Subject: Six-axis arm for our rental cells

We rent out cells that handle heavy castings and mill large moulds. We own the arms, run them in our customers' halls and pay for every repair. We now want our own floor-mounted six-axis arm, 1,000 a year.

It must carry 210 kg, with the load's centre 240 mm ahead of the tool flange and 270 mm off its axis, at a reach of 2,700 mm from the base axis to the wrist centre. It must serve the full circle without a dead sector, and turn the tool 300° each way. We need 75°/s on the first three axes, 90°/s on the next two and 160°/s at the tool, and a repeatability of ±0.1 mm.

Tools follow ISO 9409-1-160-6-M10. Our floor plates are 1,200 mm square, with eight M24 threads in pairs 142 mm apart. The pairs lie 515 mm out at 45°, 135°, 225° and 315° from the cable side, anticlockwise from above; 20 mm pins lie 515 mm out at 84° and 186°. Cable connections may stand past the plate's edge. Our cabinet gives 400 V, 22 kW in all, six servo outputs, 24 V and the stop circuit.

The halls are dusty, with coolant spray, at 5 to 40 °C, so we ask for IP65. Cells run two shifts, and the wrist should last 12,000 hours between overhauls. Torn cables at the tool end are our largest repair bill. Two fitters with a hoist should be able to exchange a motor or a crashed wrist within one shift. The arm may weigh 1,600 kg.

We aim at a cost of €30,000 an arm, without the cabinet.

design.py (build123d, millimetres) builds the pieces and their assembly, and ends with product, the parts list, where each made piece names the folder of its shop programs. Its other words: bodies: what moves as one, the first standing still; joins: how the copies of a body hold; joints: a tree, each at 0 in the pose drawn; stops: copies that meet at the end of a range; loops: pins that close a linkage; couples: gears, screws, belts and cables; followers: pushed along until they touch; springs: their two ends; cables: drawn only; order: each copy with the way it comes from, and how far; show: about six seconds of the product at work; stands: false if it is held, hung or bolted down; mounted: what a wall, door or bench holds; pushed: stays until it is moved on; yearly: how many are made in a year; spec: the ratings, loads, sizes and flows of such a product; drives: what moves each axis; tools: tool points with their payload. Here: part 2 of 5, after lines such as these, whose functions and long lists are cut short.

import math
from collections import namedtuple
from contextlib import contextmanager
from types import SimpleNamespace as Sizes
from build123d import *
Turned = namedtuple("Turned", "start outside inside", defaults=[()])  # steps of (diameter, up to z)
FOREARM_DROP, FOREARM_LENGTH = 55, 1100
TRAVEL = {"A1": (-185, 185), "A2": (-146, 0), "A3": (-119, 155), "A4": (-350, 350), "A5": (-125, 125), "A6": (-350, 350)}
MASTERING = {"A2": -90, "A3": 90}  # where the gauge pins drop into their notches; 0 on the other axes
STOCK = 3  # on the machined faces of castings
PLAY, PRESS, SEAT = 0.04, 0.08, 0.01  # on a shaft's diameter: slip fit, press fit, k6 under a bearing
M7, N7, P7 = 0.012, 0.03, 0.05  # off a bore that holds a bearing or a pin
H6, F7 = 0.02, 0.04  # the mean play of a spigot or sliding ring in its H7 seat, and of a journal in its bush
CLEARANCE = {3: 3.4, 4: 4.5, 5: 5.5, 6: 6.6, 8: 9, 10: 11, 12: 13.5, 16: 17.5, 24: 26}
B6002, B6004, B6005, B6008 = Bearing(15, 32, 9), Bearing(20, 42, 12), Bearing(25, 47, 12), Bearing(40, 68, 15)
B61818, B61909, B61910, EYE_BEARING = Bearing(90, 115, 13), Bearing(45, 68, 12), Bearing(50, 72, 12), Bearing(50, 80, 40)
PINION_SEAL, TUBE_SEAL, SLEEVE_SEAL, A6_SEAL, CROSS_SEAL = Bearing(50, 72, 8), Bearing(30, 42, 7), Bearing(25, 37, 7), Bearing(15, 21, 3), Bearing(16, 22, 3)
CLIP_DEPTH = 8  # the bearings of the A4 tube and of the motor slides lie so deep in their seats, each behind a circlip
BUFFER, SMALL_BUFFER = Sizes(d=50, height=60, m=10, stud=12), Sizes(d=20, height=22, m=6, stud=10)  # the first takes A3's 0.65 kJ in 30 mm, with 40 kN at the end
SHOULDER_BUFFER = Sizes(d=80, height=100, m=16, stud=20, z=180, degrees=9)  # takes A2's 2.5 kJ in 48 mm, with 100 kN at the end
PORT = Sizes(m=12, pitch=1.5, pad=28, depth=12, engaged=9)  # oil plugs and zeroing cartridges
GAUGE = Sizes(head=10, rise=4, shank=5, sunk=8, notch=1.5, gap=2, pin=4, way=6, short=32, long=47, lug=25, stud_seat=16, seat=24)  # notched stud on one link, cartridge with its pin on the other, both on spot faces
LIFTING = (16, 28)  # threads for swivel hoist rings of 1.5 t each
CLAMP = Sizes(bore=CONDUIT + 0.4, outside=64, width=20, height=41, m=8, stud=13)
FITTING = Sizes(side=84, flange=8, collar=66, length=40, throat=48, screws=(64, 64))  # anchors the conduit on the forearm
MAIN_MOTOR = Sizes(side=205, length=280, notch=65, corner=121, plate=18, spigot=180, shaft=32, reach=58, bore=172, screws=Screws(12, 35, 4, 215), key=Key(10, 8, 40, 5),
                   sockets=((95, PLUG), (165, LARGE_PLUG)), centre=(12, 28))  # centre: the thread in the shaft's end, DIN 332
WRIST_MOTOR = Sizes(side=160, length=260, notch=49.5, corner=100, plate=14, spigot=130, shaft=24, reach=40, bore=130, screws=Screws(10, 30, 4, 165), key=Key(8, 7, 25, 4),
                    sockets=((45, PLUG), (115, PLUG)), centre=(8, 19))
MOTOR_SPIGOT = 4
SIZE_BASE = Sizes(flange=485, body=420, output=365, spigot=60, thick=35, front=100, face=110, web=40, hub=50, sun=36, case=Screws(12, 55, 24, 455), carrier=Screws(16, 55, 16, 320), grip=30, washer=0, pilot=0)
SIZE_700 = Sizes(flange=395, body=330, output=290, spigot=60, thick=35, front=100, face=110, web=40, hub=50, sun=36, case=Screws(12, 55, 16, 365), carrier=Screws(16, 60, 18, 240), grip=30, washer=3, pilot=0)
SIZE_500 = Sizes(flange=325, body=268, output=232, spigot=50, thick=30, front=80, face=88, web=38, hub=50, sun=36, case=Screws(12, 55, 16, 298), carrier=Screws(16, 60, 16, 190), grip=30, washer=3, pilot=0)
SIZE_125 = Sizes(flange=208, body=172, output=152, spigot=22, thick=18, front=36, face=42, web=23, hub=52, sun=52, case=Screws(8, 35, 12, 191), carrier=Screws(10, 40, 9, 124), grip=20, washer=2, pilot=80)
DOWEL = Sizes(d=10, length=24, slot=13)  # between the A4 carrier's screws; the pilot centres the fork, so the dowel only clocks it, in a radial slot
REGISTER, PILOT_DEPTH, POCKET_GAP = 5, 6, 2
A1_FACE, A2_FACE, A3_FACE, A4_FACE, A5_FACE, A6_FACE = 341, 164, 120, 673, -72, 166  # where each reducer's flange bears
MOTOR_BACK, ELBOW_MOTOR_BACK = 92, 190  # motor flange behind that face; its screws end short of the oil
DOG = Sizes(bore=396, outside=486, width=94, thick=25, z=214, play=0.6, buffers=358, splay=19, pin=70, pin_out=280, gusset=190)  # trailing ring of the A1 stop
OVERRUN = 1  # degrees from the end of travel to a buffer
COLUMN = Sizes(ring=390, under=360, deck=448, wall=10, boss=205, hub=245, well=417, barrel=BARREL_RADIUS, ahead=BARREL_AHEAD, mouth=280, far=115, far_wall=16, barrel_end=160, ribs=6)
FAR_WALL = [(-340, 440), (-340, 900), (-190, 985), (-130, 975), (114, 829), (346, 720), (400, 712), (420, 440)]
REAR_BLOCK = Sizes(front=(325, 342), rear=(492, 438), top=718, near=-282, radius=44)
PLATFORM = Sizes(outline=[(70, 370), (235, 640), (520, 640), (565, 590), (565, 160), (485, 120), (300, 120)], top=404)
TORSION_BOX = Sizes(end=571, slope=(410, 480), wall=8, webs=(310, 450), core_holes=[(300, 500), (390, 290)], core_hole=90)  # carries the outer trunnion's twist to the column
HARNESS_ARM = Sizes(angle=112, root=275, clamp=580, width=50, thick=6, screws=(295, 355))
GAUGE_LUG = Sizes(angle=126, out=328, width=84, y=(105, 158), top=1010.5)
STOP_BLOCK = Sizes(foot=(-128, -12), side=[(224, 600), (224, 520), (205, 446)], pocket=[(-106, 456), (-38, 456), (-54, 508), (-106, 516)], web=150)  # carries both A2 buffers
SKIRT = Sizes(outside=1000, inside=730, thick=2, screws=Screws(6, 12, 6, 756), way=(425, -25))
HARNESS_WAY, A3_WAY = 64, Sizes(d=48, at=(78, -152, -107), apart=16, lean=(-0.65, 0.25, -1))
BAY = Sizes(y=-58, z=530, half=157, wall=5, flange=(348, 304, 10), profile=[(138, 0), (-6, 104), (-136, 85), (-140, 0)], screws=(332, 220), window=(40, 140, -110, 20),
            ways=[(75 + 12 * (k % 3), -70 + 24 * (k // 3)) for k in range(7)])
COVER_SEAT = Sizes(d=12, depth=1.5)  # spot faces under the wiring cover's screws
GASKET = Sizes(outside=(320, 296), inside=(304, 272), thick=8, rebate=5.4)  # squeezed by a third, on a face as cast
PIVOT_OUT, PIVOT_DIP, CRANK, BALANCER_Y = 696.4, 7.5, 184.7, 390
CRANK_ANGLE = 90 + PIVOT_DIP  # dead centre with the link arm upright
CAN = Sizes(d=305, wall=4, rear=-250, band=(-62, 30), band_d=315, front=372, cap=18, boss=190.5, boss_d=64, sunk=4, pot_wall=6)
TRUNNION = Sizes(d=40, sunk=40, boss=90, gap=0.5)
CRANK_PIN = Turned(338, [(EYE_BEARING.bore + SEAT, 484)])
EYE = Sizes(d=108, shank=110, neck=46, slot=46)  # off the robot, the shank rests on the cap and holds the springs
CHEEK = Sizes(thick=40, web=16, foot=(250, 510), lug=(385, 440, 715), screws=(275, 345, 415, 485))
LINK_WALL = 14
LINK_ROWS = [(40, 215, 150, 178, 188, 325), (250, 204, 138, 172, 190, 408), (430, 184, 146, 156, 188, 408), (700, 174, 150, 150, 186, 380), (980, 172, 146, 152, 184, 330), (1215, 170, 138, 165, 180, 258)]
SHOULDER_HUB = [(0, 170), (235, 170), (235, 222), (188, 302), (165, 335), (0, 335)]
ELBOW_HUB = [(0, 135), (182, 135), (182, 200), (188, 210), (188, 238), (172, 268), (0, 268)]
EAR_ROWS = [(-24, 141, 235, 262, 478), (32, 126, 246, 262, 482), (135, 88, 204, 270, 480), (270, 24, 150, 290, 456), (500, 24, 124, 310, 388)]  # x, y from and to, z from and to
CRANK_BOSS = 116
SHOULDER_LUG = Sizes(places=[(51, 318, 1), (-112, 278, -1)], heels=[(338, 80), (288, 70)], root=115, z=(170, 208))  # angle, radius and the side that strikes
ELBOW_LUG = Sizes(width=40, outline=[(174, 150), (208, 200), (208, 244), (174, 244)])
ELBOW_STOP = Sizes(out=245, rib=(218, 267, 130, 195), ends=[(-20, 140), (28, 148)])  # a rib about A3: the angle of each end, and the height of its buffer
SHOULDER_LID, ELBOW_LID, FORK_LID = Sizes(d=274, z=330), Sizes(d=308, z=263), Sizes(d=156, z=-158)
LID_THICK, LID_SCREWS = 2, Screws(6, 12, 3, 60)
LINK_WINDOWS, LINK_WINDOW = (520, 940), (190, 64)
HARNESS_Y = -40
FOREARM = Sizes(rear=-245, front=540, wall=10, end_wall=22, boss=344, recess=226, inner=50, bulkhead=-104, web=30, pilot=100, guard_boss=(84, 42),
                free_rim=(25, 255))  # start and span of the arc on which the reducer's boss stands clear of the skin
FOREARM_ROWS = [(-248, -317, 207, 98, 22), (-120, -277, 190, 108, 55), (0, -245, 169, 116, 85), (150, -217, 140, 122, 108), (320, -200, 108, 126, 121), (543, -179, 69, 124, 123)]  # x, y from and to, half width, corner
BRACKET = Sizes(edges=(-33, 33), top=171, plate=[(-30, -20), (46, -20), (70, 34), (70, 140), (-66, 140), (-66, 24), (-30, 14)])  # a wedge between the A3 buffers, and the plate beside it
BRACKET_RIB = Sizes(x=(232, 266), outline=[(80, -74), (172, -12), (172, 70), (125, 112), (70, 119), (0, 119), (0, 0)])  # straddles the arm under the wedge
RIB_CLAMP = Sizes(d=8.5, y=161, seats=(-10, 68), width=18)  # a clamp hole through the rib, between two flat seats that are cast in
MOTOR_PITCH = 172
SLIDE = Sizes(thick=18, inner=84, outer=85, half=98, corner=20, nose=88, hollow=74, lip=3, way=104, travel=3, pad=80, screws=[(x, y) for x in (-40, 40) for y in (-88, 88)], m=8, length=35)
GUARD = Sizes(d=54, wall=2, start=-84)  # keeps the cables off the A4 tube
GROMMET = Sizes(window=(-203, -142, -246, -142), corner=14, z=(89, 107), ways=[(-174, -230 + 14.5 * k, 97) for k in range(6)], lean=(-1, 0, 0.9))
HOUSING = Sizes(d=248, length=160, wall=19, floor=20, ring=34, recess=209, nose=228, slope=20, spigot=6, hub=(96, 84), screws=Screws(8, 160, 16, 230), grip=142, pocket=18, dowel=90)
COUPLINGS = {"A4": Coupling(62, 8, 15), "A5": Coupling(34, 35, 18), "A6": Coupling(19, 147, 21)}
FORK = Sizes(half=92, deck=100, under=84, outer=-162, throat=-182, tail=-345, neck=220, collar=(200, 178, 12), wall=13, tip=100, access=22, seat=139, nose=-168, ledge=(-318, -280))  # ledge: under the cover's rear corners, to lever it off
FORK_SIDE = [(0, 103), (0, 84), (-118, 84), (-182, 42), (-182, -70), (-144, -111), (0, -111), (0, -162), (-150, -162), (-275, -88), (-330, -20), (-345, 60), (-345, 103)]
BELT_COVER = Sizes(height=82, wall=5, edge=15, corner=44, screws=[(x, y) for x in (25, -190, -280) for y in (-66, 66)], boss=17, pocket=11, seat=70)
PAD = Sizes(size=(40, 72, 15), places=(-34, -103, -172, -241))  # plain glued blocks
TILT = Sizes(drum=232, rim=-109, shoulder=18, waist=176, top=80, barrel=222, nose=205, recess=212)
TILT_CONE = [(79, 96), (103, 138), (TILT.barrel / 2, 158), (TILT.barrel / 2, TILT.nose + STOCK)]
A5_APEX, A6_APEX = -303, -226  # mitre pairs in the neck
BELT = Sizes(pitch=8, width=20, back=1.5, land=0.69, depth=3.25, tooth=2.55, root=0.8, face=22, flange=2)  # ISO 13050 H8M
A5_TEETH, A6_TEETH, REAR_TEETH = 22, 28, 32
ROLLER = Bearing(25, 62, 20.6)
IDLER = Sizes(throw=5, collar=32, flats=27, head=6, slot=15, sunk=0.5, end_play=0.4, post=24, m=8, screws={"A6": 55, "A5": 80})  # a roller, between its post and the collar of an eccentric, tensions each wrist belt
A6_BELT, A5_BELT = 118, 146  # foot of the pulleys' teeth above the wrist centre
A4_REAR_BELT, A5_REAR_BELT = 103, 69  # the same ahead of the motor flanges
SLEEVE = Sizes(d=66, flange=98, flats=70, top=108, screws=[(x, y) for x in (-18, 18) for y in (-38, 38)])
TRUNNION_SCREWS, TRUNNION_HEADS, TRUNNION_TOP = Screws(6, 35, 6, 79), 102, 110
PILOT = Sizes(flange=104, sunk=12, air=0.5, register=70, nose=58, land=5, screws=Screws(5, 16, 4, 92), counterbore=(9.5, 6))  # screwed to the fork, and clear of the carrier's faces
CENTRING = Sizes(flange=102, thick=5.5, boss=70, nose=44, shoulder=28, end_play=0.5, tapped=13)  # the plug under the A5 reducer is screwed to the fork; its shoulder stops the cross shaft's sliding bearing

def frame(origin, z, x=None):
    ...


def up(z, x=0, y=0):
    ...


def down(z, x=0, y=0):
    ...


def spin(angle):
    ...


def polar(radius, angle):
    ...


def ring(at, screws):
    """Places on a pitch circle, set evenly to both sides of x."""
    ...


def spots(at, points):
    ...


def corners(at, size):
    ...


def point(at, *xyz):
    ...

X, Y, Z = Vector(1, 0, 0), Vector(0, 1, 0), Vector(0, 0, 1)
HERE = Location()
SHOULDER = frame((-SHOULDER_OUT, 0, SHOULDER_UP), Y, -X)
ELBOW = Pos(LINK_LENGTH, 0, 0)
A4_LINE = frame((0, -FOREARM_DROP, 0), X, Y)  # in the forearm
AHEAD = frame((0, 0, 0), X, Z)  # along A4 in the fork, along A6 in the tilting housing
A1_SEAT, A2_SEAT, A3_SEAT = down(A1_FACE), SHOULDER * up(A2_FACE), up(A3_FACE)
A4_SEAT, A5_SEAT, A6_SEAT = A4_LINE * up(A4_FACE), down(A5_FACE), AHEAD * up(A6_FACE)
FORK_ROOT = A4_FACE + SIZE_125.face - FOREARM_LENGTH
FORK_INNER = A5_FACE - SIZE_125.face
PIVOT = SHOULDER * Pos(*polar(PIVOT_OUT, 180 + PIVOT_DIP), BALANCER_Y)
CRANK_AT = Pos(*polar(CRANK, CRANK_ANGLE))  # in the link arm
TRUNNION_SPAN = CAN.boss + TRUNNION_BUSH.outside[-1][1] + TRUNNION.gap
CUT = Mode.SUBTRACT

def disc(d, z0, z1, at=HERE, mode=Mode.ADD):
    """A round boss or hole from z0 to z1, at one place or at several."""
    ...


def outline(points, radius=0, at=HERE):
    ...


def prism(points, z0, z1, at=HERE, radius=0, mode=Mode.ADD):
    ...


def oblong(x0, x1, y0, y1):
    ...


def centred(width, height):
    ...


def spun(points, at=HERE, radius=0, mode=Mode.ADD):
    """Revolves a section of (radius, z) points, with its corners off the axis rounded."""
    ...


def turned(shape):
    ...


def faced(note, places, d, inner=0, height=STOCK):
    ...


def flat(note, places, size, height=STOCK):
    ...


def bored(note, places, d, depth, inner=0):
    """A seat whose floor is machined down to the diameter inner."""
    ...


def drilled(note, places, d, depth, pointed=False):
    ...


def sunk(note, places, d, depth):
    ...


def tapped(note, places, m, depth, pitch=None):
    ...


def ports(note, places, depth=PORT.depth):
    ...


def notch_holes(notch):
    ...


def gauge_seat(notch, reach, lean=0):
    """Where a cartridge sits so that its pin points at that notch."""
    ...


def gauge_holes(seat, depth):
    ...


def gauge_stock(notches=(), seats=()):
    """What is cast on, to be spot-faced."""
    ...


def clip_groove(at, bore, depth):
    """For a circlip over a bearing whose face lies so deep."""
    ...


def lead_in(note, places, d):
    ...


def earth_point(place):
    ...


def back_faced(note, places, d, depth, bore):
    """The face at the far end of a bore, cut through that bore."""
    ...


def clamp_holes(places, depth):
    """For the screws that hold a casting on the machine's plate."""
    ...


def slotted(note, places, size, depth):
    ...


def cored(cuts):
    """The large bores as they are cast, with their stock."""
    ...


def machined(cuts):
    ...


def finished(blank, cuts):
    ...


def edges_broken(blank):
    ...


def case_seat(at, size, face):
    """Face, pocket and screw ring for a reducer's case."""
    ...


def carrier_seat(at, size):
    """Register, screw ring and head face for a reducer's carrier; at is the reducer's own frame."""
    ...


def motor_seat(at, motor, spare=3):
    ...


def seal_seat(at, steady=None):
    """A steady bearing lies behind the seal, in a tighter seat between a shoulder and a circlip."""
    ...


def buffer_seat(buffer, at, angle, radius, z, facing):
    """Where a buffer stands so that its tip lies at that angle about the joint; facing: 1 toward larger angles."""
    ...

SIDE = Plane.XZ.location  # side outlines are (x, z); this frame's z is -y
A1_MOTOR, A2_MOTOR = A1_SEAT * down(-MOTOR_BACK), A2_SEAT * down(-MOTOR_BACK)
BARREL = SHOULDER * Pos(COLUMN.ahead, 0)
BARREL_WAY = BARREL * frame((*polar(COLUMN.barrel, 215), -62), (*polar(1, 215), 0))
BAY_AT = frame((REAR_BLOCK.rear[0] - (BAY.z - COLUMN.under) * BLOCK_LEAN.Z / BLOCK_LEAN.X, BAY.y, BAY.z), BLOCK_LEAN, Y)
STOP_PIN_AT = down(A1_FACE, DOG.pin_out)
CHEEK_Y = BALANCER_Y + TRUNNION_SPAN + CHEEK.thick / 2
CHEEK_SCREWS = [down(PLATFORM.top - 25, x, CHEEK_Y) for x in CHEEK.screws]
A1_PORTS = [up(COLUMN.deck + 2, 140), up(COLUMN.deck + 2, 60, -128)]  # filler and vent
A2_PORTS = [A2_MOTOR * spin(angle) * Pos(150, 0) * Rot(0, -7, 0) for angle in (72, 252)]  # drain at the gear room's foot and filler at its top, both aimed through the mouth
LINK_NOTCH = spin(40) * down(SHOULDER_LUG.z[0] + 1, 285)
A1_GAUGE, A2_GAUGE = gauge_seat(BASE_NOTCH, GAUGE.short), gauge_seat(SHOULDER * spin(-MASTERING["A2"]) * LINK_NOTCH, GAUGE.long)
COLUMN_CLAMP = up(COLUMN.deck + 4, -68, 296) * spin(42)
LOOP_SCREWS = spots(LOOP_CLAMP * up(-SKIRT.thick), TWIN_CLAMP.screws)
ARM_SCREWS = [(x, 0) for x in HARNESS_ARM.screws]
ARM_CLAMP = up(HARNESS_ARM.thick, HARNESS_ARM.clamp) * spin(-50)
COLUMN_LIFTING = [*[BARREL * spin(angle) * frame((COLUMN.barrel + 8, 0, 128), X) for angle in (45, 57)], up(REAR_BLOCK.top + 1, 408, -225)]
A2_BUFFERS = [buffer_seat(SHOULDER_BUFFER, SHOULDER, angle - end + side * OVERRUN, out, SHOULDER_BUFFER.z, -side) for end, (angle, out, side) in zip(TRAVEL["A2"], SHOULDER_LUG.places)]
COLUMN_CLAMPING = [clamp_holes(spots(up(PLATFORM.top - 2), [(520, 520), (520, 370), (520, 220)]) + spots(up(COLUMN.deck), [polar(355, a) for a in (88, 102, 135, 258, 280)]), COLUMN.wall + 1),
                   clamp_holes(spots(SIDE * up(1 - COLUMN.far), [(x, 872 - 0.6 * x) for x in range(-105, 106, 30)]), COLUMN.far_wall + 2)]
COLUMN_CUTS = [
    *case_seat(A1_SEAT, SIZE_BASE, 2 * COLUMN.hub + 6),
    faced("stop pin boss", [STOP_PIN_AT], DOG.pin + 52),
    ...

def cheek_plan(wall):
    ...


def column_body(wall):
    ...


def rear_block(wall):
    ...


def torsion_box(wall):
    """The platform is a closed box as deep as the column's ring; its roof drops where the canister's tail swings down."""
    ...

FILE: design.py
def column_casting():
    c, wall = COLUMN, COLUMN.wall
    bulkhead, back = A2_FACE - MOTOR_BACK + 6, c.far + c.far_wall
    room = column_body(wall)
    with BuildPart() as tub:
        extrude(cheek_plan(wall + 1), 700, dir=Z)
        prism(oblong(-290, 380, -400, 400), c.deck + 60, 1100, mode=Mode.INTERSECT)
        add(room)
        prism(oblong(380, 500, -400, 400), c.under, 1100, mode=CUT)
        disc(2 * c.barrel, -400, 400, BARREL, CUT)
    with BuildPart() as motor_room:
        add(room)
        disc(2 * (c.barrel - wall - 2), -400, bulkhead, BARREL, Mode.INTERSECT)
        disc(c.mouth, -400, 0, SHOULDER)
    with BuildPart() as underside:
        disc(2 * (c.ring - wall), c.under, c.deck - wall)
        with BuildSketch(Plane.XY.offset(c.under)):
            offset(outline(PLATFORM.outline, 30), -wall)
            Circle(c.ring, mode=CUT)
        extrude(amount=PLATFORM.top - 2 - wall - c.under)
        for k in range(c.ribs):
            prism(oblong(0, 800, -5, 5), c.under, c.deck, spin(55 + k * 360 / c.ribs), mode=CUT)
        disc(24, c.under, c.deck, ring(HERE, SKIRT.screws), CUT)
        disc(30, -40, STOCK, CHEEK_SCREWS, CUT)
        disc(44, STOCK, 30, CHEEK_SCREWS)
        prism(oblong(TORSION_BOX.webs[-1], 700, TORSION_BOX.end - wall, TORSION_BOX.end + 2), c.under, c.deck, mode=CUT)
        for x in TORSION_BOX.webs:
            prism(oblong(x - 5, x + 5, TORSION_BOX.end - 2, 700), c.under, c.deck, mode=CUT)
        add(torsion_box(0), mode=CUT)
    with BuildPart() as column:
        disc(2 * c.ring, c.under, c.deck)
        fillet(column.edges().sort_by(Axis.Z)[-1], 5)
        prism(PLATFORM.outline, c.under, PLATFORM.top - 2, radius=30)
        prism(oblong(*CHEEK.foot, CHEEK_Y - CHEEK.thick / 2, CHEEK_Y + CHEEK.thick / 2), PLATFORM.top - 4, PLATFORM.top + STOCK, radius=8)
        add(torsion_box(0))
        add([underside.part, torsion_box(TORSION_BOX.wall)], mode=CUT)
        disc(TORSION_BOX.core_hole, c.under, c.under + 12, spots(HERE, TORSION_BOX.core_holes), CUT)
        disc(PORT.pad - 8, -20, 0, LOOP_SCREWS)
        prism(oblong(-15, 15, -38, 15), c.under - A1_GAUGE.position.Z, 0, A1_GAUGE * spin(-18), 4)
        spun([(0, A1_FACE - STOCK), (c.hub, A1_FACE - STOCK), (c.hub, A1_FACE + 34), (SIZE_BASE.body / 2 + 14, A1_FACE + 52), (SIZE_BASE.body / 2 + 14, c.deck - 2), (0, c.deck - 2)])
        disc(DOG.pin + 46, A1_FACE + 2 - c.deck, STOCK, STOP_PIN_AT)
        with BuildPart():
            add(column_body(0))
            add(tub.part, mode=CUT)
            add(motor_room.part, mode=CUT)
            prism(oblong(379, 500, -400, 400), c.under, 1100, mode=CUT)
        with BuildPart(mode=CUT):  # a well round the A1 motor
            disc(SIZE_BASE.body - 10, c.well, c.deck + 1)
            prism(oblong(-300, 300, c.far - 4, 300), c.well, c.deck + 1, mode=CUT)
        prism(FAR_WALL, -back, -c.far + 1, SIDE, 20)
        disc(2 * c.barrel + 4, c.far - 12, c.barrel_end, BARREL)
        disc(SHOULDER_BUFFER.d + 14, 0, SHOULDER_BUFFER.height + 4, A2_BUFFERS[1], CUT)
        prism(oblong(c.barrel - 25, GAUGE_LUG.out, -GAUGE_LUG.width / 2, GAUGE_LUG.width / 2), *GAUGE_LUG.y, SHOULDER * spin(GAUGE_LUG.angle), 10)
        split(bisect_by=Plane.XY.offset(GAUGE_LUG.top), keep=Keep.BOTTOM)
        with BuildPart():  # the stop block stands on the reducer's hub, against the far wall
            seats = [point(seat, side * (SHOULDER_BUFFER.d / 2 + 1), 0, 0) for seat, sides in zip(A2_BUFFERS, ((1, -1), (-1, 1))) for side in sides]
            prism([*[(p.X, p.Z) for p in seats], *[(x, c.deck - 2) for x in STOP_BLOCK.foot]], -300, 2 - back, SIDE)
            prism([*STOP_BLOCK.side, (0, c.deck - 2), (0, 600)], -300, 0, across(0), mode=Mode.INTERSECT)
            prism(STOP_BLOCK.pocket, -300, -STOP_BLOCK.web, SIDE, 12, CUT)
        disc(2 * (c.barrel - wall), bulkhead + 16, c.barrel_end, BARREL, CUT)
        disc(2 * c.boss, bulkhead + 2, A2_FACE + STOCK, SHOULDER)
        disc(250, -8, STOCK, A2_MOTOR)
        extrude(rear_block(0), back + 2 - REAR_BLOCK.near, dir=Y)
        extrude(rear_block(wall), c.far - REAR_BLOCK.near - wall - 2, dir=Y, mode=CUT)
        disc(TRUNNION.boss, c.far + 4 - BALANCER_Y, STOCK - TRUNNION_SPAN, PIVOT)
        prism(centred(190, 190), -18, STOCK, A1_MOTOR, 12)
        disc(PORT.pad, -36, 0, A1_PORTS)
        disc(PORT.pad, -22, 0, [*A2_PORTS, COLUMN_CLAMP])
        disc(PORT.pad + 2, 0, 20, A2_GAUGE, CUT)
        disc(40, -44, 0, COLUMN_LIFTING)
        prism(oblong(*BAY.window), -20, 1, BAY_AT, 15, CUT)  # cable ways
        prism(oblong(-110, 70, 470, 560), 310, 365, Plane.YZ.location, 30, CUT)
        prism(oblong(95, 225, c.deck + 3, 505), -back - 1, -c.far + 2, SIDE, 24, CUT)
        disc(112, -40, 10, BARREL_WAY, CUT)  # also for the hand that does up the A2 plugs
        gauge_stock(seats=[A1_GAUGE, A2_GAUGE])
        cored(COLUMN_CUTS)
    return column.part


def make_column():
    return finished(column_casting(), COLUMN_CLAMPING + COLUMN_CUTS)


def skirt_blank():
    with BuildPart() as skirt:
        disc(SKIRT.outside, 0, SKIRT.thick)
        disc(SKIRT.inside, 0, SKIRT.thick, mode=CUT)
        disc(HARNESS_WAY, 0, SKIRT.thick, Pos(*SKIRT.way), CUT)
        disc(CLEARANCE[LID_SCREWS.m], 0, SKIRT.thick, [Pos(at.position.X, at.position.Y) for at in LOOP_SCREWS], CUT)
        disc(CLEARANCE[SKIRT.screws.m], 0, SKIRT.thick, ring(HERE, SKIRT.screws), CUT)
    return skirt.part


def make_skirt():
    return edges_broken(skirt_blank())


HARNESS_ARM_CUTS = [tapped("harness clamp", [ARM_CLAMP], CLAMP.m, HARNESS_ARM.thick + 3)]


def harness_arm_blank():
    """Holds the conduit outside the sweep of the counterbalance's crank."""
    a = HARNESS_ARM
    with BuildPart() as arm:
        prism(oblong(a.root, a.clamp + a.width / 2, -a.width / 2, a.width / 2), 0, a.thick, radius=10)
        disc(CLEARANCE[CLAMP.m], 0, a.thick, spots(HERE, ARM_SCREWS), CUT)
        machined(HARNESS_ARM_CUTS)
    return arm.part


def make_harness_arm():
    return edges_broken(harness_arm_blank())


WIRING_COVER_CUTS = [flat("joint face", [down(0)], (BAY.flange[0] + 10, BAY.flange[1] + 10)),
                     flat("gasket rebate", [down(GASKET.rebate)], GASKET.outside, GASKET.rebate),
                     drilled("screws", corners(down(0), BAY.screws), CLEARANCE[6], BAY.flange[2] + 1),
                     sunk("screw seats", corners(up(BAY.flange[2]), BAY.screws), COVER_SEAT.d, COVER_SEAT.depth)]


def wiring_cover_casting():
    profile = [(BAY.profile[0][0], -20), *BAY.profile, (BAY.profile[-1][0], -20)]
    with BuildPart() as hood:
        prism(profile, -BAY.half, BAY.half, Plane.YZ.location, 10)
        fillet([e for face in hood.faces().filter_by(Axis.X) for e in face.edges()], 5)
    with BuildPart() as cover:
        prism(centred(*BAY.flange[:2]), -STOCK, BAY.flange[2], radius=10)
        add(hood.part)
        with BuildSketch(Plane.YZ):
            offset(outline(profile, 10), -BAY.wall)
        extrude(amount=BAY.half - BAY.wall, both=True, mode=CUT)
        split(bisect_by=Plane.XY.offset(-STOCK))
    return cover.part


def make_wiring_cover():
    return finished(wiring_cover_casting(), WIRING_COVER_CUTS)


def make_cover_gasket():
    with BuildPart() as gasket:
        prism(centred(*GASKET.outside), 0, GASKET.thick, radius=10)
        prism(centred(*GASKET.inside), 0, GASKET.thick, radius=5, mode=CUT)
    return gasket.part


CHEEK_CLAMPING = clamp_holes(spots(SIDE * up(CHEEK.web / 2 - CHEEK_Y), [(310, 475), (450, 475), (380, 580)]), CHEEK.web + 1)
CHEEK_LIFTING = up(CHEEK.lug[2], sum(CHEEK.lug[:2]) / 2, CHEEK_Y)
CHEEK_CUTS = [flat("foot", [down(PLATFORM.top, sum(CHEEK.foot) / 2, CHEEK_Y)], (290, 60)),
              tapped("foot screws", [down(PLATFORM.top, x, CHEEK_Y) for x in CHEEK.screws], 16, 28),
              tapped("hoist ring", [CHEEK_LIFTING], *LIFTING),
              lead_in("hoist ring", [CHEEK_LIFTING], LIFTING[0]),
              faced("thrust face", [PIVOT * down(TRUNNION_SPAN)], 76),
              bored("trunnion pin H7", [PIVOT * down(TRUNNION_SPAN)], TRUNNION.d, CHEEK.thick + 0.5, TRUNNION.d)]


def cheek_casting():
    (x0, x1), (lug0, lug1, top), pivot = CHEEK.foot, CHEEK.lug, PIVOT.position
    shape = [(x0, PLATFORM.top - 20), (x1, PLATFORM.top - 20), (x1, PLATFORM.top + 40), (lug1, top), (lug0, top), (lug0 - 10, pivot.Z + 20), (pivot.X - 40, pivot.Z), (x0, PLATFORM.top + 40)]
    panel = [(x0 + 24, PLATFORM.top + 46), (x1 - 24, PLATFORM.top + 46), (lug1, pivot.Z - 52), (pivot.X - 28, pivot.Z - 52)]
    middle = SIDE * up(-CHEEK_Y)
    with BuildPart() as cheek:
        prism(shape, -CHEEK.thick / 2, CHEEK.thick / 2, middle, 10)
        split(bisect_by=Plane.XY.offset(PLATFORM.top - STOCK))
        disc(TRUNNION.boss - 10, TRUNNION_SPAN, TRUNNION_SPAN + CHEEK.thick, PIVOT)
        disc(70, TRUNNION_SPAN - STOCK, TRUNNION_SPAN, PIVOT)
        for start in (CHEEK.web / 2, -CHEEK.web / 2 - CHEEK.thick):
            prism(panel, start, start + CHEEK.thick, middle, 14, CUT)
        cored(CHEEK_CUTS)
    return cheek.part


def make_balancer_cheek():
    return finished(cheek_casting(), [CHEEK_CLAMPING, *CHEEK_CUTS])


# ================================================================ link arm
LINK_HUBS = [(HERE, up(A2_FACE), SIZE_700, SHOULDER_HUB, SHOULDER_LID), (ELBOW, ELBOW * A3_SEAT, SIZE_500, ELBOW_HUB, ELBOW_LID)]
LINK_CLAMPS = [up(420, 330, HARNESS_Y) * spin(90), up(312, 1078, HARNESS_Y) * spin(90)]
LINK_EARTH = up(420, 385, -90)
FOREARM_NOTCH = spin(-10) * up(A3_FACE + 4, 203)
A3_GAUGE = gauge_seat(ELBOW * spin(-MASTERING["A3"]) * FOREARM_NOTCH, GAUGE.short)
LINK_CLAMPING = clamp_holes([seat * up(size.face + size.grip + STOCK, *polar(55, a)) for _, seat, size, _, _ in LINK_HUBS for a in (0, 120, 240)], 20)  # under the lids
LINK_CUTS = [
    *[cut for _, seat, size, _, _ in LINK_HUBS for cut in carrier_seat(seat, size)],
    faced("lid bosses", [at * up(lid.z) for at, *_, lid in LINK_HUBS], 90),
    tapped("lid screws", [p for at, *_, lid in LINK_HUBS for p in ring(at * up(lid.z), LID_SCREWS)], LID_SCREWS.m, 12),
    faced("crank boss", [CRANK_AT * up(CRANK_PIN.outside[0][1])], 96),
    bored("crank pin U7", [CRANK_AT * up(CRANK_PIN.outside[0][1])], EYE_BEARING.bore + SEAT - PRESS, CRANK_PIN.outside[0][1] - CRANK_PIN.start, 40),
    earth_point(LINK_EARTH),
    tapped("harness clamps", LINK_CLAMPS, CLAMP.m, CLAMP.stud + 2),
    *notch_holes(LINK_NOTCH),
    *gauge_holes(A3_GAUGE, GAUGE.lug + 1)]


def across(x):
    """The plane at x whose outlines are (y, z)."""
    return Plane.YZ.location * up(x)


def link_section(x, shoulders, back, ridge_z, shoulder_z, back_z, wall):
    half = [(shoulders - wall, shoulder_z + 0.8 * wall), (back - wall + 6, back_z - 36 - 0.5 * wall), (back - 30 - 0.5 * wall, back_z - wall)]
    return outline([(0, ridge_z + wall), *half, *[(-y, z) for y, z in half[::-1]]], 22 - wall, across(x))

def canister_scoop(wall):
    """Hollows the link's flank for the canister's head, with A2 run right into its rear buffer."""
    link = SHOULDER * spin(OVERRUN + SHOULDER_BUFFER.degrees - TRAVEL["A2"][0])
    at = link.inverse() * frame(PIVOT.position, point(link * CRANK_AT, 0, 0, BALANCER_Y) - PIVOT.position, Y)
    rim, head = CAN.band_d / 2 + 4 + wall, CAN.front + 22 + wall / 2
    spun([(0, 0), (rim, 0), (rim, head), (0, head + 0.6 * rim)], at, 30 + wall, CUT)


def link_casting():
    wall = LINK_WALL
    with BuildPart() as room:
        loft([link_section(*row, wall) for row in LINK_ROWS])
        for at, _, size, hub, lid in LINK_HUBS:
            spun([(0, 100), (size.flange / 2 + 20, 100), (size.flange / 2 + 20, hub[0][1] + 55), (size.body / 2 + 26, hub[0][1] + 85), (max(lid.d / 2 + 16, size.body / 2 + 10), lid.z - 15), (lid.d / 2 + 16, lid.z + 10), (lid.d / 2 + 16, 500), (0, 500)], at, mode=CUT)
        loft([outline(oblong(y0 + 1.5 * wall, y1 - wall - 4, z0 + 2.5 * wall, z1 - wall - 4), 10, across(x)) for x, y0, y1, z0, z1 in EAR_ROWS[1:]])
        canister_scoop(wall)
    with BuildPart() as link:
        loft([link_section(*row, 0) for row in LINK_ROWS])
        loft([outline(oblong(y0, y1, z0, z1), 20, across(x)) for x, y0, y1, z0, z1 in EAR_ROWS])
        for at, _, _, hub, _ in LINK_HUBS:
            spun(hub, at, 6)
        spun(oblong(0, CRANK_BOSS / 2, 250, CRANK_PIN.outside[0][1] + 0.5), CRANK_AT, 12)
        disc(88, 470, CRANK_PIN.outside[0][1] + STOCK, CRANK_AT)
        lug = SHOULDER_LUG
        for (angle, out, side), (x, y) in zip(lug.places, lug.heels):
            prism([(200, 0), (out + 20, 0), (x, -side * y), (200, -side * lug.root)], lug.z[0] + 1, lug.z[1], spin(angle), 8)
        (first, _), (second, _) = ELBOW_STOP.ends
        revolve(outline(oblong(*ELBOW_STOP.rib), 6, ELBOW * spin(180 + first) * SIDE), Axis(ELBOW.position, Z), second - first)
        prism(ELBOW_LUG.outline, -ELBOW_LUG.width / 2, ELBOW_LUG.width / 2, ELBOW * SIDE, 5)
        prism(oblong(-30, 13, -14, 14), -GAUGE.lug, 0, A3_GAUGE, 5)
        add(room.part, mode=CUT)
        canister_scoop(0)
        disc(PORT.pad, -26, 0, [*LINK_CLAMPS, LINK_EARTH])
        for at, seat, size, hub, lid in LINK_HUBS:
            heads, rim = size.thick + size.case.m + 5, size.face - REGISTER
            spun([(0, -20), (size.flange / 2 + 5, -20), (size.flange / 2 + 5, heads), (size.body / 2 + 16, heads + 12), (size.body / 2 + 9, rim), (size.output / 2 + 10, rim), (size.output / 2 + 10, rim - STOCK), (0, rim - STOCK)], seat, mode=CUT)
            disc(size.carrier.pcd - 56, 0, size.face + 14, seat, CUT)
            disc(lid.d + 4, size.face + size.grip + STOCK, 400, seat, CUT)
            disc(16, point(seat, 0, 0, size.face + size.grip).Z, lid.z + STOCK, ring(at, LID_SCREWS))
        with BuildSketch(Plane(CRANK_AT * up(BALANCER_Y) * spin(CRANK_ANGLE))):  # the rod's sweep
            RectangleRounded(EYE.d + 24, EYE.d + 16, 12)
            Polygon((-30, 0), (25, -330), (200, -330), (200, 330), (-125, 330), align=None)
        extrude(amount=EYE.slot / 2, both=True, mode=CUT)
        disc(EYE_BEARING.bore - 10, 258, CRANK_PIN.start + 10, CRANK_AT * spin(CRANK_ANGLE) * Pos(1, 0), CUT)
        for x in LINK_WINDOWS:
            prism(centred(*LINK_WINDOW), 270, 430, Pos(x, HARNESS_Y), 30, CUT)
        gauge_stock([LINK_NOTCH], [A3_GAUGE])
        cored(LINK_CUTS)
    return link.part


def make_link_arm():
    return finished(link_casting(), [LINK_CLAMPING, *LINK_CUTS])


def make_lid(lid):
    with BuildPart() as plate:
        disc(lid.d, 0, LID_THICK)
        disc(CLEARANCE[LID_SCREWS.m], 0, LID_THICK, ring(HERE, LID_SCREWS), CUT)
    return plate.part


# ================================================================ forearm
A3_MOTOR = A3_SEAT * down(-ELBOW_MOTOR_BACK)
WRIST_MOTORS = {axis: A4_LINE * up(FOREARM.rear, k * MOTOR_PITCH) for axis, k in (("A4", 1), ("A5", -1), ("A6", 0))}
SLIDES = {"A4": WRIST_MOTORS["A4"], "A5": WRIST_MOTORS["A5"] * spin(180)}  # x points away from the tubes
SLIDE_SEATS = [at * down(SLIDE.thick) for at in SLIDES.values()]
SLIDE_SCREWS = [place for at in SLIDE_SEATS for place in spots(at, SLIDE.screws)]
HOUSING_AT = A4_LINE * up(FOREARM.front)
TUBE_BEARING = -HOUSING.spigot - 1 - CLIP_DEPTH - B61909.width  # behind the forearm's face
REAR_TUBE_SEAT, FRONT_TUBE_SEAT = A4_LINE * down(FOREARM.bulkhead - CLIP_DEPTH), HOUSING_AT * up(-HOUSING.spigot - 1)
A3_BUFFERS = [buffer_seat(BUFFER, HERE, 180 + end + angle + side * OVERRUN, ELBOW_STOP.out, z, -side) for end, (angle, z), side in zip(TRAVEL["A3"], ELBOW_STOP.ends, (-1, 1))]
FOREARM_PORTS = [frame((*polar(FOREARM.boss / 2 + 4, a), 65), (*polar(1, a), 0)) for a in (72, 88)]
FOREARM_PADS = [frame((320, 76, -92), (0.13, 0.65, -0.75)), frame((-65, -180, -116), -Z), frame((310, -198, -66), (0, -0.87, -0.5))]  # for the user's hose clamps
FOREARM_EARTH = up(128, 440, -FOREARM_DROP)
FOREARM_WAY = up(120, 403, 35) * Rot(-21, 17, 0)
FOREARM_LUG = up(8, FOREARM.front - 12, -197)  # for clamping; the last set-up mills it off
FOREARM_PLUG = down(-103, -185, -200)  # a clamp hole under the cable window
RIB_SEATS = [facing(z, sum(BRACKET_RIB.x) / 2, RIB_CLAMP.y) for facing, z in zip((down, up), RIB_CLAMP.seats)]
FOREARM_CLAMPING = [clamp_holes([FOREARM_LUG, FOREARM_PLUG * up(1)], 17), drilled("clamp hole", RIB_SEATS[1:], RIB_CLAMP.d, RIB_CLAMP.seats[1] - RIB_CLAMP.seats[0] + 1)]
FOREARM_CUTS = [
    *case_seat(A3_SEAT, SIZE_500, FOREARM.boss + 40),
    *seal_seat(A3_SEAT * up(-SIZE_500.spigot - POCKET_GAP), B61910),
    flat("A3 motor face", [A3_MOTOR], (204, 204)),
    *motor_seat(A3_MOTOR, MAIN_MOTOR, spare=9),
    flat("rear face", [A4_LINE * down(FOREARM.rear)], (2 * SLIDE.pad + 10, 212)),
    flat("slide faces", [at * Pos(2, 0) for at in SLIDE_SEATS], (2 * (MOTOR_PITCH + 2 - SLIDE.pad), 224), SLIDE.thick + STOCK),
    bored("A6 motor spigot H7", [WRIST_MOTORS["A6"] * down(0)], WRIST_MOTOR.spigot, FOREARM.end_wall + 1, WRIST_MOTOR.spigot),
    tapped("A6 motor screws", ring(WRIST_MOTORS["A6"] * down(0), WRIST_MOTOR.screws), WRIST_MOTOR.screws.m, 19),
    tapped("slide screws", SLIDE_SCREWS, SLIDE.m, 18),
    bored("tube bearing N7", [REAR_TUBE_SEAT], B6008.outside - N7, CLIP_DEPTH + B6008.width, 50),
    clip_groove(REAR_TUBE_SEAT, B6008.outside, CLIP_DEPTH),
    bored("guard tube", [A4_LINE * down(FOREARM.bulkhead + B6008.width)], GUARD.d + 2, FOREARM.web - B6008.width + 1, GUARD.d + 2),
    faced("front face", [HOUSING_AT], HOUSING.d + 10, 80),
    bored("wrist pilot H7", [HOUSING_AT], FOREARM.pilot, HOUSING.spigot + 1, 50),
    bored("front tube bearing N7", [FRONT_TUBE_SEAT], B61909.outside - N7, CLIP_DEPTH + B61909.width, 40),
    clip_groove(FRONT_TUBE_SEAT, B61909.outside, CLIP_DEPTH),
    bored("guard tube's socket", [HOUSING_AT * up(TUBE_BEARING)], GUARD.d + 0.1, FOREARM.guard_boss[1] + TUBE_BEARING + 1, GUARD.d + 0.1),
    bored("wrist dowel H7", [HOUSING_AT * Pos(HOUSING.dowel, 0)], DOWEL.d, DOWEL.length / 2),
    tapped("wrist screws", ring(HOUSING_AT, HOUSING.screws), HOUSING.screws.m, HOUSING.screws.length - HOUSING.grip + 1),
    tapped("buffers", A3_BUFFERS, BUFFER.m, BUFFER.stud + 2.5),
    drilled("oil ways", FOREARM_PORTS, 8, 54, pointed=True),
    ports("oil plugs", FOREARM_PORTS),
    flat("clamp lug off", [FOREARM_LUG * frame((-13, -8, -8), X, Y)], (44, 40), 29),
    earth_point(FOREARM_EARTH),
    tapped("conduit fitting", corners(FOREARM_WAY, FITTING.screws), 6, 14),
    *notch_holes(FOREARM_NOTCH),
    tapped("hose clamp pads", FOREARM_PADS, 8, 10)]


def forearm_body(wall):
    with BuildPart() as body:
        loft([outline(oblong(y0 + wall, y1 - wall, wall - half, half - wall), corner - wall, across(x)) for x, y0, y1, half, corner in FOREARM_ROWS])
    return body.part


def forearm_casting():
    f = FOREARM
    recess = oblong(-f.recess / 2 - 30, f.recess / 2, -f.recess / 2, f.recess / 2)
    with BuildPart() as room:
        add(forearm_body(f.wall))
        prism(oblong(f.rear + SLIDE.thick + f.end_wall, f.front - f.end_wall, -400, 400), -200, 200, mode=Mode.INTERSECT)
        disc(f.boss - 2, f.inner, 200, mode=CUT)
        prism([(x + math.copysign(f.wall, x), y + math.copysign(f.wall, y)) for x, y in recess], -200, -f.inner, radius=20, mode=CUT)
        disc(B61910.outside + 20, f.inner - 12, f.inner, mode=CUT)
        disc(BUFFER.d + 6 + 2 * f.wall, 0, BUFFER.height + f.wall, A3_BUFFERS[1], CUT)
        disc(f.guard_boss[0], -f.guard_boss[1], 0, HOUSING_AT, CUT)
        disc(f.guard_boss[0], -CLIP_DEPTH - 1, 0, REAR_TUBE_SEAT, CUT)
        prism(oblong(f.bulkhead, f.bulkhead + f.web, -FOREARM_DROP - 52, -FOREARM_DROP + 52), -200, 200, radius=5, mode=CUT)
    with BuildPart() as forearm:
        add(forearm_body(0))
        disc(f.boss, f.inner - 8, A3_FACE + STOCK)
        prism(oblong(f.rear + 6, f.rear + 80, 150, FOREARM_ROWS[0][2] + 2), -62, 62, radius=6)
        disc(PORT.pad, -24, 0, FOREARM_PORTS)
        prism(centred(FITTING.side, FITTING.side), -70, 0, FOREARM_WAY, 10)
        prism(centred(FITTING.side + 8, FITTING.side + 8), 0, FITTING.flange, FOREARM_WAY, 14, CUT)
        prism(oblong(-12, 12, -12, 36), -16, 0, FOREARM_LUG, 6)
        prism([tuple(point(seat, x, 0, 0))[:2] for seat, order in zip(A3_BUFFERS, (1, -1)) for x in BRACKET.edges[::order]], 0, BRACKET.top, radius=5)
        prism(BRACKET.plate, -15, -1, A3_BUFFERS[0], 8)
        prism(BRACKET_RIB.outline, *BRACKET_RIB.x, across(0), 4)
        for seat, side in zip(RIB_SEATS, (-1, 1)):
            prism(centred(RIB_CLAMP.width, 2 * RIB_CLAMP.width), 0, 30, seat * Pos(0, side * RIB_CLAMP.width / 2), 6, CUT)
        disc(BUFFER.d + 6, 0.5, BUFFER.height + 4, A3_BUFFERS, CUT)
        add(room.part, mode=CUT)
        for seat in SLIDE_SEATS:
            prism(oblong(SLIDE.pad + 2 - MOTOR_PITCH, 120, -120, 120), STOCK, 40, seat, mode=CUT)
        disc(SLIDE.way, -f.end_wall - 1, STOCK, SLIDE_SEATS, CUT)
        disc(2 * SLIDE.m, -f.end_wall - 4, -1, SLIDE_SCREWS)
        disc(WRIST_MOTOR.spigot + 6, f.end_wall, SLIDE.thick + f.end_wall + 1, WRIST_MOTORS["A6"], CUT)
        disc(PORT.pad, -22, 0, [*FOREARM_PADS, FOREARM_EARTH])
        disc(18, -16, 0, FOREARM_NOTCH)
        prism(recess, -200, A3_FACE - ELBOW_MOTOR_BACK + 4, radius=12, mode=CUT)
        prism(centred(198, 198), -6, STOCK, A3_MOTOR, 12)
        disc(60, -30, 10, A3_MOTOR, CUT)
        disc(HARNESS_WAY, -80, 0, FOREARM_WAY, CUT)  # cable ways
        prism(oblong(*GROMMET.window), 70, 130, radius=GROMMET.corner, mode=CUT)
        disc(A3_WAY.d, -33, 37, Pos(*A3_WAY.at), CUT)
        gauge_stock([FOREARM_NOTCH])
        cored(FOREARM_CUTS)
    return forearm.part


def make_forearm():
    return finished(forearm_casting(), FOREARM_CLAMPING + FOREARM_CUTS)


REAR_BELTS = {"A4": A4_REAR_BELT, "A5": A5_REAR_BELT}


def slide_bearing(axis):
    """Where the bearing that carries the belt's pull begins, right behind the pulley's flange."""
    return REAR_BELTS[axis] - BELT.flange - 2 - SLIDE.lip - B6008.width


def slide_cuts(axis):
    size, seat = (SLIDE.inner + SLIDE.outer + 12, 2 * SLIDE.half + 12), down(slide_bearing(axis) - CLIP_DEPTH)
    return [flat("motor face", [down(0)], size),
            bored("motor spigot H7", [down(0)], WRIST_MOTOR.spigot, MOTOR_SPIGOT + 1, SLIDE.hollow - 4),
            tapped("motor screws", ring(down(0), WRIST_MOTOR.screws), WRIST_MOTOR.screws.m, SLIDE.thick + STOCK + 4),
            bored("pulley bearing N7", [seat], B6008.outside - N7, CLIP_DEPTH + B6008.width, 50),
            clip_groove(seat, B6008.outside, CLIP_DEPTH),
            bored("lip", [down(slide_bearing(axis) + B6008.width)], 61, SLIDE.lip + 1, 61),
            faced("sliding face", [up(SLIDE.thick)], math.ceil(math.hypot(*size)) - 12, SLIDE.nose + 4),
            slotted("slots", spots(down(0), SLIDE.screws), (CLEARANCE[SLIDE.m] + 2 * SLIDE.travel, CLEARANCE[SLIDE.m]), SLIDE.thick + 0.5)]


def slide_casting(axis):
    s = SLIDE
    with BuildPart() as slide:
        with BuildSketch(Plane.XY.offset(-STOCK)) as plan:
            add(outline(oblong(-s.inner, s.outer, -s.half, s.half)))
            fillet(plan.vertices().group_by(Axis.X)[-1], s.corner)
        extrude(amount=s.thick + 2 * STOCK)
        disc(s.nose, 0, slide_bearing(axis) + B6008.width + s.lip)
        disc(s.hollow, -STOCK, slide_bearing(axis) - CLIP_DEPTH, mode=CUT)
        cored(slide_cuts(axis))
    return slide.part


def make_a4_motor_slide():
    return finished(slide_casting("A4"), slide_cuts("A4"))


def make_a5_motor_slide():
    return finished(slide_casting("A5"), slide_cuts("A5"))


GUARD_END = FOREARM.front + TUBE_BEARING - 2


def make_guard_tube():
    with BuildPart() as tube:
        spun(oblong(GUARD.d / 2 - GUARD.wall, GUARD.d / 2, GUARD.start, GUARD_END))
    return tube.part


# ================================================================ belt runs
# Belts run round two like pulleys, the first at the origin and the second along x. idler: how far before the second it presses on the back.
Belt = namedtuple("Belt", "teeth centres length idler")
BELTS = {"A6 wrist belt": Belt(A6_TEETH, -A6_APEX, 680, 82), "A5 wrist belt": Belt(A5_TEETH, -A5_APEX, 784, 138), "Motor belt": Belt(REAR_TEETH, MOTOR_PITCH, 600, 0)}
WRIST_BELTS = {"A6": (A6_BELT, A6_APEX), "A5": (A5_BELT, A5_APEX)}


def pitch_radius(teeth):
    return teeth * BELT.pitch / (2 * math.pi)


def belt_runs(belt, idler):
    """The pitch line's arcs and straights, anticlockwise from the first pulley: (start, heading, length, radius or 0)."""
    wheels = [(Vector(x, 0), pitch_radius(belt.teeth)) for x in (0, belt.centres)]
    if belt.idler:
        wheels.append((Vector(belt.centres - belt.idler, idler), -ROLLER.outside / 2 - BELT.back))
    spans = [(b - a, ra - rb) for (a, ra), (b, rb) in zip(wheels, wheels[1:] + wheels[:1])]
    headings = [math.degrees(math.atan2(span.Y, span.X) + math.asin(drop / span.length)) for span, drop in spans]
    runs = []
    for k, ((centre, radius), (span, drop)) in enumerate(zip(wheels, spans)):
        wrap = math.radians(math.copysign(1, radius) * (headings[k] - headings[k - 1]) % 360)
        runs += [(centre + Vector(*polar(radius, headings[k - 1] - 90)), headings[k - 1], abs(radius) * wrap, radius),
                 (centre + Vector(*polar(radius, headings[k] - 90)), headings[k], math.sqrt(span.length ** 2 - drop ** 2), 0)]
    return runs


def idler_out(belt):
    """How far from the line of centres the roller stands when the belt is taut."""
    near, far = ROLLER.outside / 2, ROLLER.outside / 2 + pitch_radius(belt.teeth)
    while far - near > 1e-4:
        middle = (near + far) / 2
        near, far = (middle, far) if sum(run[2] for run in belt_runs(belt, middle)) > belt.length else (near, middle)
    return near


IDLER_SEATS = {axis: Pos(-belt.idler, idler_out(belt)) * spin(90) for axis, belt in zip(WRIST_BELTS, BELTS.values())}


# ================================================================ wrist castings
HOUSING_SEAT = A4_FACE - FOREARM.front
HOUSING_PORTS = [spin(angle) * frame((HOUSING.d / 2 + 2, 0, 70), X) for angle in (45, 135)]  # filler and drain
FORK_NOTCH = AHEAD * frame((FORK.collar[0] / 2 + 2, 0, FORK_ROOT - 3), X, -Z)
A4_GAUGE = gauge_seat(HOUSING_AT.inverse() * Pos(FOREARM_LENGTH, -FOREARM_DROP) * FORK_NOTCH, GAUGE.long, 60)
HOUSING_SEAL = COUPLINGS["A4"].mouth + 2
HUB_BEARINGS = HOUSING_SEAL + PINION_SEAL.width, HOUSING.hub[1] - B61910.width
HOUSING_BORE = [(PINION_SEAL.outside + 4, HOUSING_SEAL), (PINION_SEAL.outside, HUB_BEARINGS[0]), (B61910.outside - N7, HUB_BEARINGS[0] + B61910.width), (B61910.outside - 6, HUB_BEARINGS[1]),
                (B61910.outside - N7, HOUSING.hub[1]), (SIZE_125.body, HOUSING_SEAT), (HOUSING.recess, HOUSING.length)]
HOUSING_SHAPE = Turned(-HOUSING.spigot, [(FOREARM.pilot - PLAY, 0), (HOUSING.d + 6, HOUSING.length)], HOUSING_BORE)  # the outside stays as cast
HOUSING_CUTS = [sunk("screw pockets", ring(up(HOUSING.length), HOUSING.screws), HOUSING.pocket, HOUSING.length - HOUSING.grip),
                drilled("forearm screws", ring(down(0), HOUSING.screws) + ring(up(HOUSING.grip), HOUSING.screws), CLEARANCE[HOUSING.screws.m], HOUSING.grip / 2 + 1),
                bored("dowel H7", [down(0, HOUSING.dowel)], DOWEL.d + H6, DOWEL.length / 2 + 1),
                tapped("reducer screws", ring(up(HOUSING_SEAT), SIZE_125.case), SIZE_125.case.m, 20),
                ports("oil plugs", HOUSING_PORTS, HOUSING.wall + 6),
                *gauge_holes(A4_GAUGE, GAUGE.long)]


def wrist_housing_casting(fettling=0):
    """fettling: what the pattern leaves on the front slope, to be dressed off with the burrs of the screw pockets."""
    h, r, (hub, top) = HOUSING, HOUSING.d / 2, HOUSING.hub
    seat, land, (rear, front) = B61910.outside / 2 - STOCK, min(HOUSING_BORE)[0] / 2 - STOCK, (HUB_BEARINGS[0] + B61910.width - STOCK, HUB_BEARINGS[1] + STOCK)
    with BuildPart() as housing:
        spun([(seat + 2, -h.spigot - STOCK), (FOREARM.pilot / 2 + STOCK, -h.spigot - STOCK), (FOREARM.pilot / 2 + STOCK, -STOCK), (r, -STOCK), (r, h.length - h.slope + fettling), (h.nose / 2, h.length + fettling), (h.nose / 2, h.length + STOCK),
              (h.recess / 2 - STOCK, h.length + STOCK), (h.recess / 2 - STOCK, HOUSING_SEAT + STOCK), (SIZE_125.body / 2 - STOCK, HOUSING_SEAT + STOCK), (SIZE_125.body / 2 - STOCK, HOUSING_SEAT - h.ring + 8),
              (r - h.wall, HOUSING_SEAT - h.ring - 6), (r - h.wall, h.floor + 6), (r - h.wall - 7, h.floor - 1), (hub / 2 + 7, h.floor - 1), (hub / 2, h.floor + 6), (hub / 2 - 1, top + STOCK),
              (seat, top + STOCK), (seat, front), (land, front), (land, rear), (seat, rear), (seat, HOUSING_SEAL - STOCK), (seat + 2, HOUSING_SEAL - STOCK)])
        disc(PORT.pad, -12, 0, HOUSING_PORTS)
        disc(PORT.pad - 6, -24, 0, A4_GAUGE)
        disc(GAUGE.seat + 0.5, STOCK - 1, 30, A4_GAUGE, CUT)
        gauge_stock(seats=[A4_GAUGE])
    return housing.part


def make_wrist_housing():
    with BuildPart() as housing:
        add(wrist_housing_casting())
        with BuildPart(mode=Mode.INTERSECT):
            turned(HOUSING_SHAPE)
            spun(oblong(HOUSING.d / 2, HOUSING.d, 2, HOUSING.length - 2))
        machined(HOUSING_CUTS)
    return housing.part


FORK_HEADS = AHEAD * up(FORK_ROOT + SIZE_125.grip)
FORK_SCREWS = ring(FORK_HEADS, SIZE_125.carrier)
# The two uppermost ways cross the sleeves' bores, so the sleeves go in after the screws.
FORK_WAYS = [(FORK_SCREWS[1:-1], 195), ([FORK_SCREWS[0], FORK_SCREWS[-1]], 227)]
DOWEL_AT = Pos(SIZE_125.carrier.pcd / 2, 0)
SLEEVE_SEATS = {"A5": up(0, A5_APEX) * spin(180), "A6": up(0, A6_APEX) * spin(180)}
A5_HEADS = A5_SEAT * up(SIZE_125.face + SIZE_125.grip)
A5_BUFFERS = [up(FORK_INNER + STOCK, -126, side * 74) for side in (-1, 1)]  # they give 2.5 mm, then the fork itself stops the tilting housing
FORK_PORTS = [frame((x, -FORK.neck / 2 + out, 8), -Y) for x, out in ((-264, 6), (-310, 1))]  # filler and drain
TILT_NOTCH = down(TILT.rim, -(TILT.drum + TILT.recess) / 4)
A5_GAUGE = gauge_seat(TILT_NOTCH, GAUGE.long)
NOSE_BEARING = FORK.throat - B6002.width - 2
FORK_CLAMPING = clamp_holes([at * Pos(*polar(116, a)) for at in (down(FORK.outer), up(FORK.deck + STOCK)) for a in (-160, -142, 142, 160)], FORK_INNER - FORK.outer + 1)  # plugs close those in the belt room
FORK_CUTS = [
    flat("belt deck", [up(FORK.deck, (FORK.tail + FORK.half) / 2)], (FORK.half - FORK.tail + 4, 2 * FORK.half + 10), 10),
    bored("gear sleeves H7", [at * up(FORK.deck) for at in SLEEVE_SEATS.values()], SLEEVE.d, 82, SLEEVE.d),
    tapped("sleeve screws", [p for at in SLEEVE_SEATS.values() for p in spots(at * up(FORK.deck), SLEEVE.screws)], 6, 14),
    tapped("idler screws", [at * up(FORK.deck, 0, IDLER.throw) for at in IDLER_SEATS.values()], IDLER.m, FORK.deck - FORK.under + 3),
    bored("support bearing N7", [up(FORK.deck)], B61818.outside - N7, B61818.width, 100),
    bored("trunnion way", [up(FORK.deck - B61818.width)], 108, 4, 108),
    tapped("cover screws", spots(up(FORK.deck), BELT_COVER.screws), 6, FORK.deck - FORK.under + 3),
    faced("A5 screw heads", [A5_HEADS], 150, 60),
    bored("centring plug H7", [A5_HEADS], SIZE_125.pilot, SIZE_125.grip + STOCK + 1, SIZE_125.pilot),
    tapped("centring plug's screws", ring(A5_HEADS, PILOT.screws), PILOT.screws.m, CENTRING.tapped),
    drilled("A5 screws", ring(A5_HEADS, SIZE_125.carrier), CLEARANCE[10], SIZE_125.grip + STOCK + 1),
    back_faced("A5 carrier seat", [A5_HEADS], FORK.seat + 2, SIZE_125.grip, SIZE_125.pilot),
    faced("root face", [AHEAD * down(FORK_ROOT)], FORK.collar[1] - 2, 60),
    bored("pilot's flange", [AHEAD * down(FORK_ROOT)], PILOT.flange + 1, PILOT.sunk, 60),
    bored("neck pilot H7", [AHEAD * down(FORK_ROOT + PILOT.sunk)], PILOT.register, 14, PILOT.register),
    tapped("pilot screws", ring(AHEAD * down(FORK_ROOT + PILOT.sunk), PILOT.screws), PILOT.screws.m, 14),
    drilled("A4 screws", [p * down(-SIZE_125.grip) for p in FORK_SCREWS], CLEARANCE[10], SIZE_125.grip + STOCK + 1),
    slotted("dowel's slot", [AHEAD * DOWEL_AT * down(FORK_ROOT)], (DOWEL.slot, DOWEL.d + H6), DOWEL.length / 2 + 1),
    *[sunk("driver ways and screw seats", [p * up(reach) for p in places], FORK.access, reach) for places, reach in FORK_WAYS],
    bored("nose bearing M7", [AHEAD * up(FORK.nose)], B6002.outside - M7, FORK.nose - NOSE_BEARING),
    clip_groove(AHEAD * up(FORK.nose), B6002.outside, FORK.nose - NOSE_BEARING - B6002.width),
    drilled("shaft way", [AHEAD * up(FORK.nose)], 25, FORK.nose - NOSE_BEARING + 7),
    sunk("ways to the buffers' threads", [p * down(FORK.outer - FORK_INNER - STOCK) for p in A5_BUFFERS], 9, 37),
    tapped("buffers", [p * down(-14) for p in A5_BUFFERS], SMALL_BUFFER.m, 16),
    ports("oil plugs", FORK_PORTS, PORT.depth + 15),
    *notch_holes(FORK_NOTCH),
    *gauge_holes(A5_GAUGE, GAUGE.long)]


def belt_case_plan(z, inset=0):
    half, tail, corner = FORK.half - inset, FORK.tail + inset, BELT_COVER.corner - 0.6 * inset
    with BuildSketch(Plane.XY.offset(z)) as plan:
        with BuildLine():
            Polyline((0, half), (tail + corner, half), (tail, half - corner), (tail, corner - half), (tail + corner, -half), (0, -half))
            ThreePointArc((0, -half), (half, 0), (0, half))
        make_face()
        fillet([v for v in plan.vertices() if v.X < -1], 17 - inset)
    return plan.sketch

def fork_casting():
    f = FORK
    neck = [(0, FORK_ROOT - f.collar[2]), (f.collar[0] / 2, FORK_ROOT - f.collar[2]), (f.collar[0] / 2 + 2, FORK_ROOT + 4), (f.neck / 2, FORK_ROOT + 14), (f.neck / 2, f.tail - 3), (f.neck / 2 - 8, -290), (f.half - 4, -206), (0, -206)]
    with BuildPart() as room:
        spun([(0, FORK_ROOT + SIZE_125.grip + STOCK), (90, FORK_ROOT + SIZE_125.grip + STOCK), (88, -290), (74, -216), (36, -206), (36, NOSE_BEARING - 4), (0, NOSE_BEARING - 4)], AHEAD)
        prism([(-150, -132), (-156, -144), (-262, -80), (-215, -50), (-205, -80)], -f.half + 22, f.half - 22, SIDE, 4)
        prism(oblong(f.tail, f.throat, -43, 43), 44, f.deck, mode=CUT)
    with BuildPart() as fork:
        prism(FORK_SIDE, -f.half, f.half, SIDE)
        fillet([e for e in fork.edges().filter_by(Axis.Y) if -300 < e.center().X < -1], 25)
        disc(2 * f.half, f.under, f.deck + STOCK)
        extrude(belt_case_plan(f.outer), 300, dir=Z, mode=Mode.INTERSECT)
        spun([(0, f.outer), (f.tip - 10, f.outer), (f.tip, f.outer + 12), (f.tip, FORK_INNER + STOCK), (0, FORK_INNER + STOCK)])
        spun(neck, AHEAD)
        extrude(belt_case_plan(f.under), f.deck + STOCK - f.under, dir=Z)
        for end in TRAVEL["A5"]:  # room for the tilting housing at the ends of its travel
            spun([(0, TILT_CONE[0][1]), *[(r + 2.5, z) for r, z in TILT_CONE[:-1]], (TILT.barrel / 2 + 2.5, 260), (0, 260)], spin(end) * AHEAD, mode=CUT)
        disc(PORT.pad, -18, 0, FORK_PORTS)
        prism(oblong(*f.ledge, 0.5 - f.half, f.half - 0.5), 40, f.deck - 8, radius=5)
        disc(GAUGE.head + 4, -6, 0, FORK_NOTCH)
        disc(B6002.outside + 14, f.throat - 2, f.nose, AHEAD)
        add(room.part, mode=CUT)
        disc(f.collar[1], FORK_ROOT - 20, FORK_ROOT - STOCK, AHEAD, CUT)
        disc(FORK_LID.d + 4, STOCK, 40, A5_HEADS, CUT)
        disc(TILT.drum + 8, FORK_INNER - 2, FORK_INNER + 10, mode=CUT)
        disc(f.seat, FORK_INNER - 4, FORK_INNER + STOCK)
        gauge_stock([FORK_NOTCH], [A5_GAUGE])
        cored(FORK_CUTS)
    return fork.part


def make_fork():
    return finished(fork_casting(), [FORK_CLAMPING, *FORK_CUTS])


BELT_COVER_CUTS = [flat("joint face", [down(0, (FORK.tail + FORK.half) / 2)], (FORK.half - FORK.tail + 10, 2 * FORK.half + 10)),
                   drilled("screws", spots(down(0), BELT_COVER.screws), CLEARANCE[6], BELT_COVER.seat + 1),
                   sunk("screw heads", spots(up(BELT_COVER.height), BELT_COVER.screws), BELT_COVER.pocket, BELT_COVER.height - BELT_COVER.seat),
                   lead_in("screw heads", spots(up(BELT_COVER.height), BELT_COVER.screws), BELT_COVER.pocket)]


def belt_cover_casting():
    c = BELT_COVER
    with BuildPart() as room:
        extrude(belt_case_plan(-STOCK, c.wall), c.height + STOCK - c.wall, dir=Z)
        fillet(room.edges().group_by(Axis.Z)[-1], c.edge - c.wall)
        disc(c.boss, -STOCK, c.height, spots(HERE, c.screws), CUT)
        for x, y in c.screws:
            prism(oblong(x - c.wall / 2, x + c.wall / 2, y, 2 * y), -STOCK, c.height, mode=CUT)
    with BuildPart() as cover:
        extrude(belt_case_plan(-STOCK), c.height + STOCK, dir=Z)
        fillet(cover.edges().group_by(Axis.Z)[-1], c.edge)
        add(room.part, mode=CUT)
    return cover.part


def make_belt_cover():
    return finished(belt_cover_casting(), BELT_COVER_CUTS)


def make_cover_pad():
    with BuildPart() as pad:
        prism(centred(*PAD.size[:2]), 0, PAD.size[2], radius=5)
    return pad.part


TILT_PORTS = [frame((*polar(TILT.drum / 2 + 2, a), z), (*polar(1, a), 0)) for a, z in ((80, -16), (-90, -48))] + [spin(80) * frame((100, 0, 46), (1, 0, 0.7))]
A6_PORTS = [AHEAD * spin(angle) * frame((102, 0, 130), X) for angle in (135, 180)]
FLANGE_NOTCH = spin(15) * down(0, 97)
A6_GAUGE = gauge_seat(A6_SEAT * up(SIZE_125.face) * FLANGE_NOTCH, GAUGE.short, 50)
TILT_CUTS = [
    faced("drum rim", [down(TILT.rim)], TILT.drum + 2, TILT.recess - 8),
    *case_seat(A5_SEAT, SIZE_125, TILT.recess - 1),
    faced("trunnion face", [up(TILT.top)], 2 * FORK.half + 8, 40),
    bored("trunnion seat H7", [up(TILT.top)], SLEEVE.d, 32, SLEEVE.d),
    tapped("trunnion screws", ring(up(TILT.top), TRUNNION_SCREWS), TRUNNION_SCREWS.m, 15),
    faced("nose rim", [AHEAD * up(TILT.nose)], TILT.barrel + 8, TILT.recess - 8),
    *case_seat(A6_SEAT, SIZE_125, TILT.recess - 1),
    faced("sleeve face", [AHEAD * up(FORK.deck)], SLEEVE.flange + 4, 40),
    bored("gear sleeve H7", [AHEAD * up(FORK.deck)], SLEEVE.d, 58, SLEEVE.d),
    tapped("sleeve screws", spots(AHEAD * up(FORK.deck), SLEEVE.screws), 6, 14),
    drilled("oil ways", TILT_PORTS + A6_PORTS, 8, 38, pointed=True),
    ports("oil plugs", TILT_PORTS + A6_PORTS),
    notch_holes(TILT_NOTCH)[1],
    *gauge_holes(A6_GAUGE, GAUGE.short)]
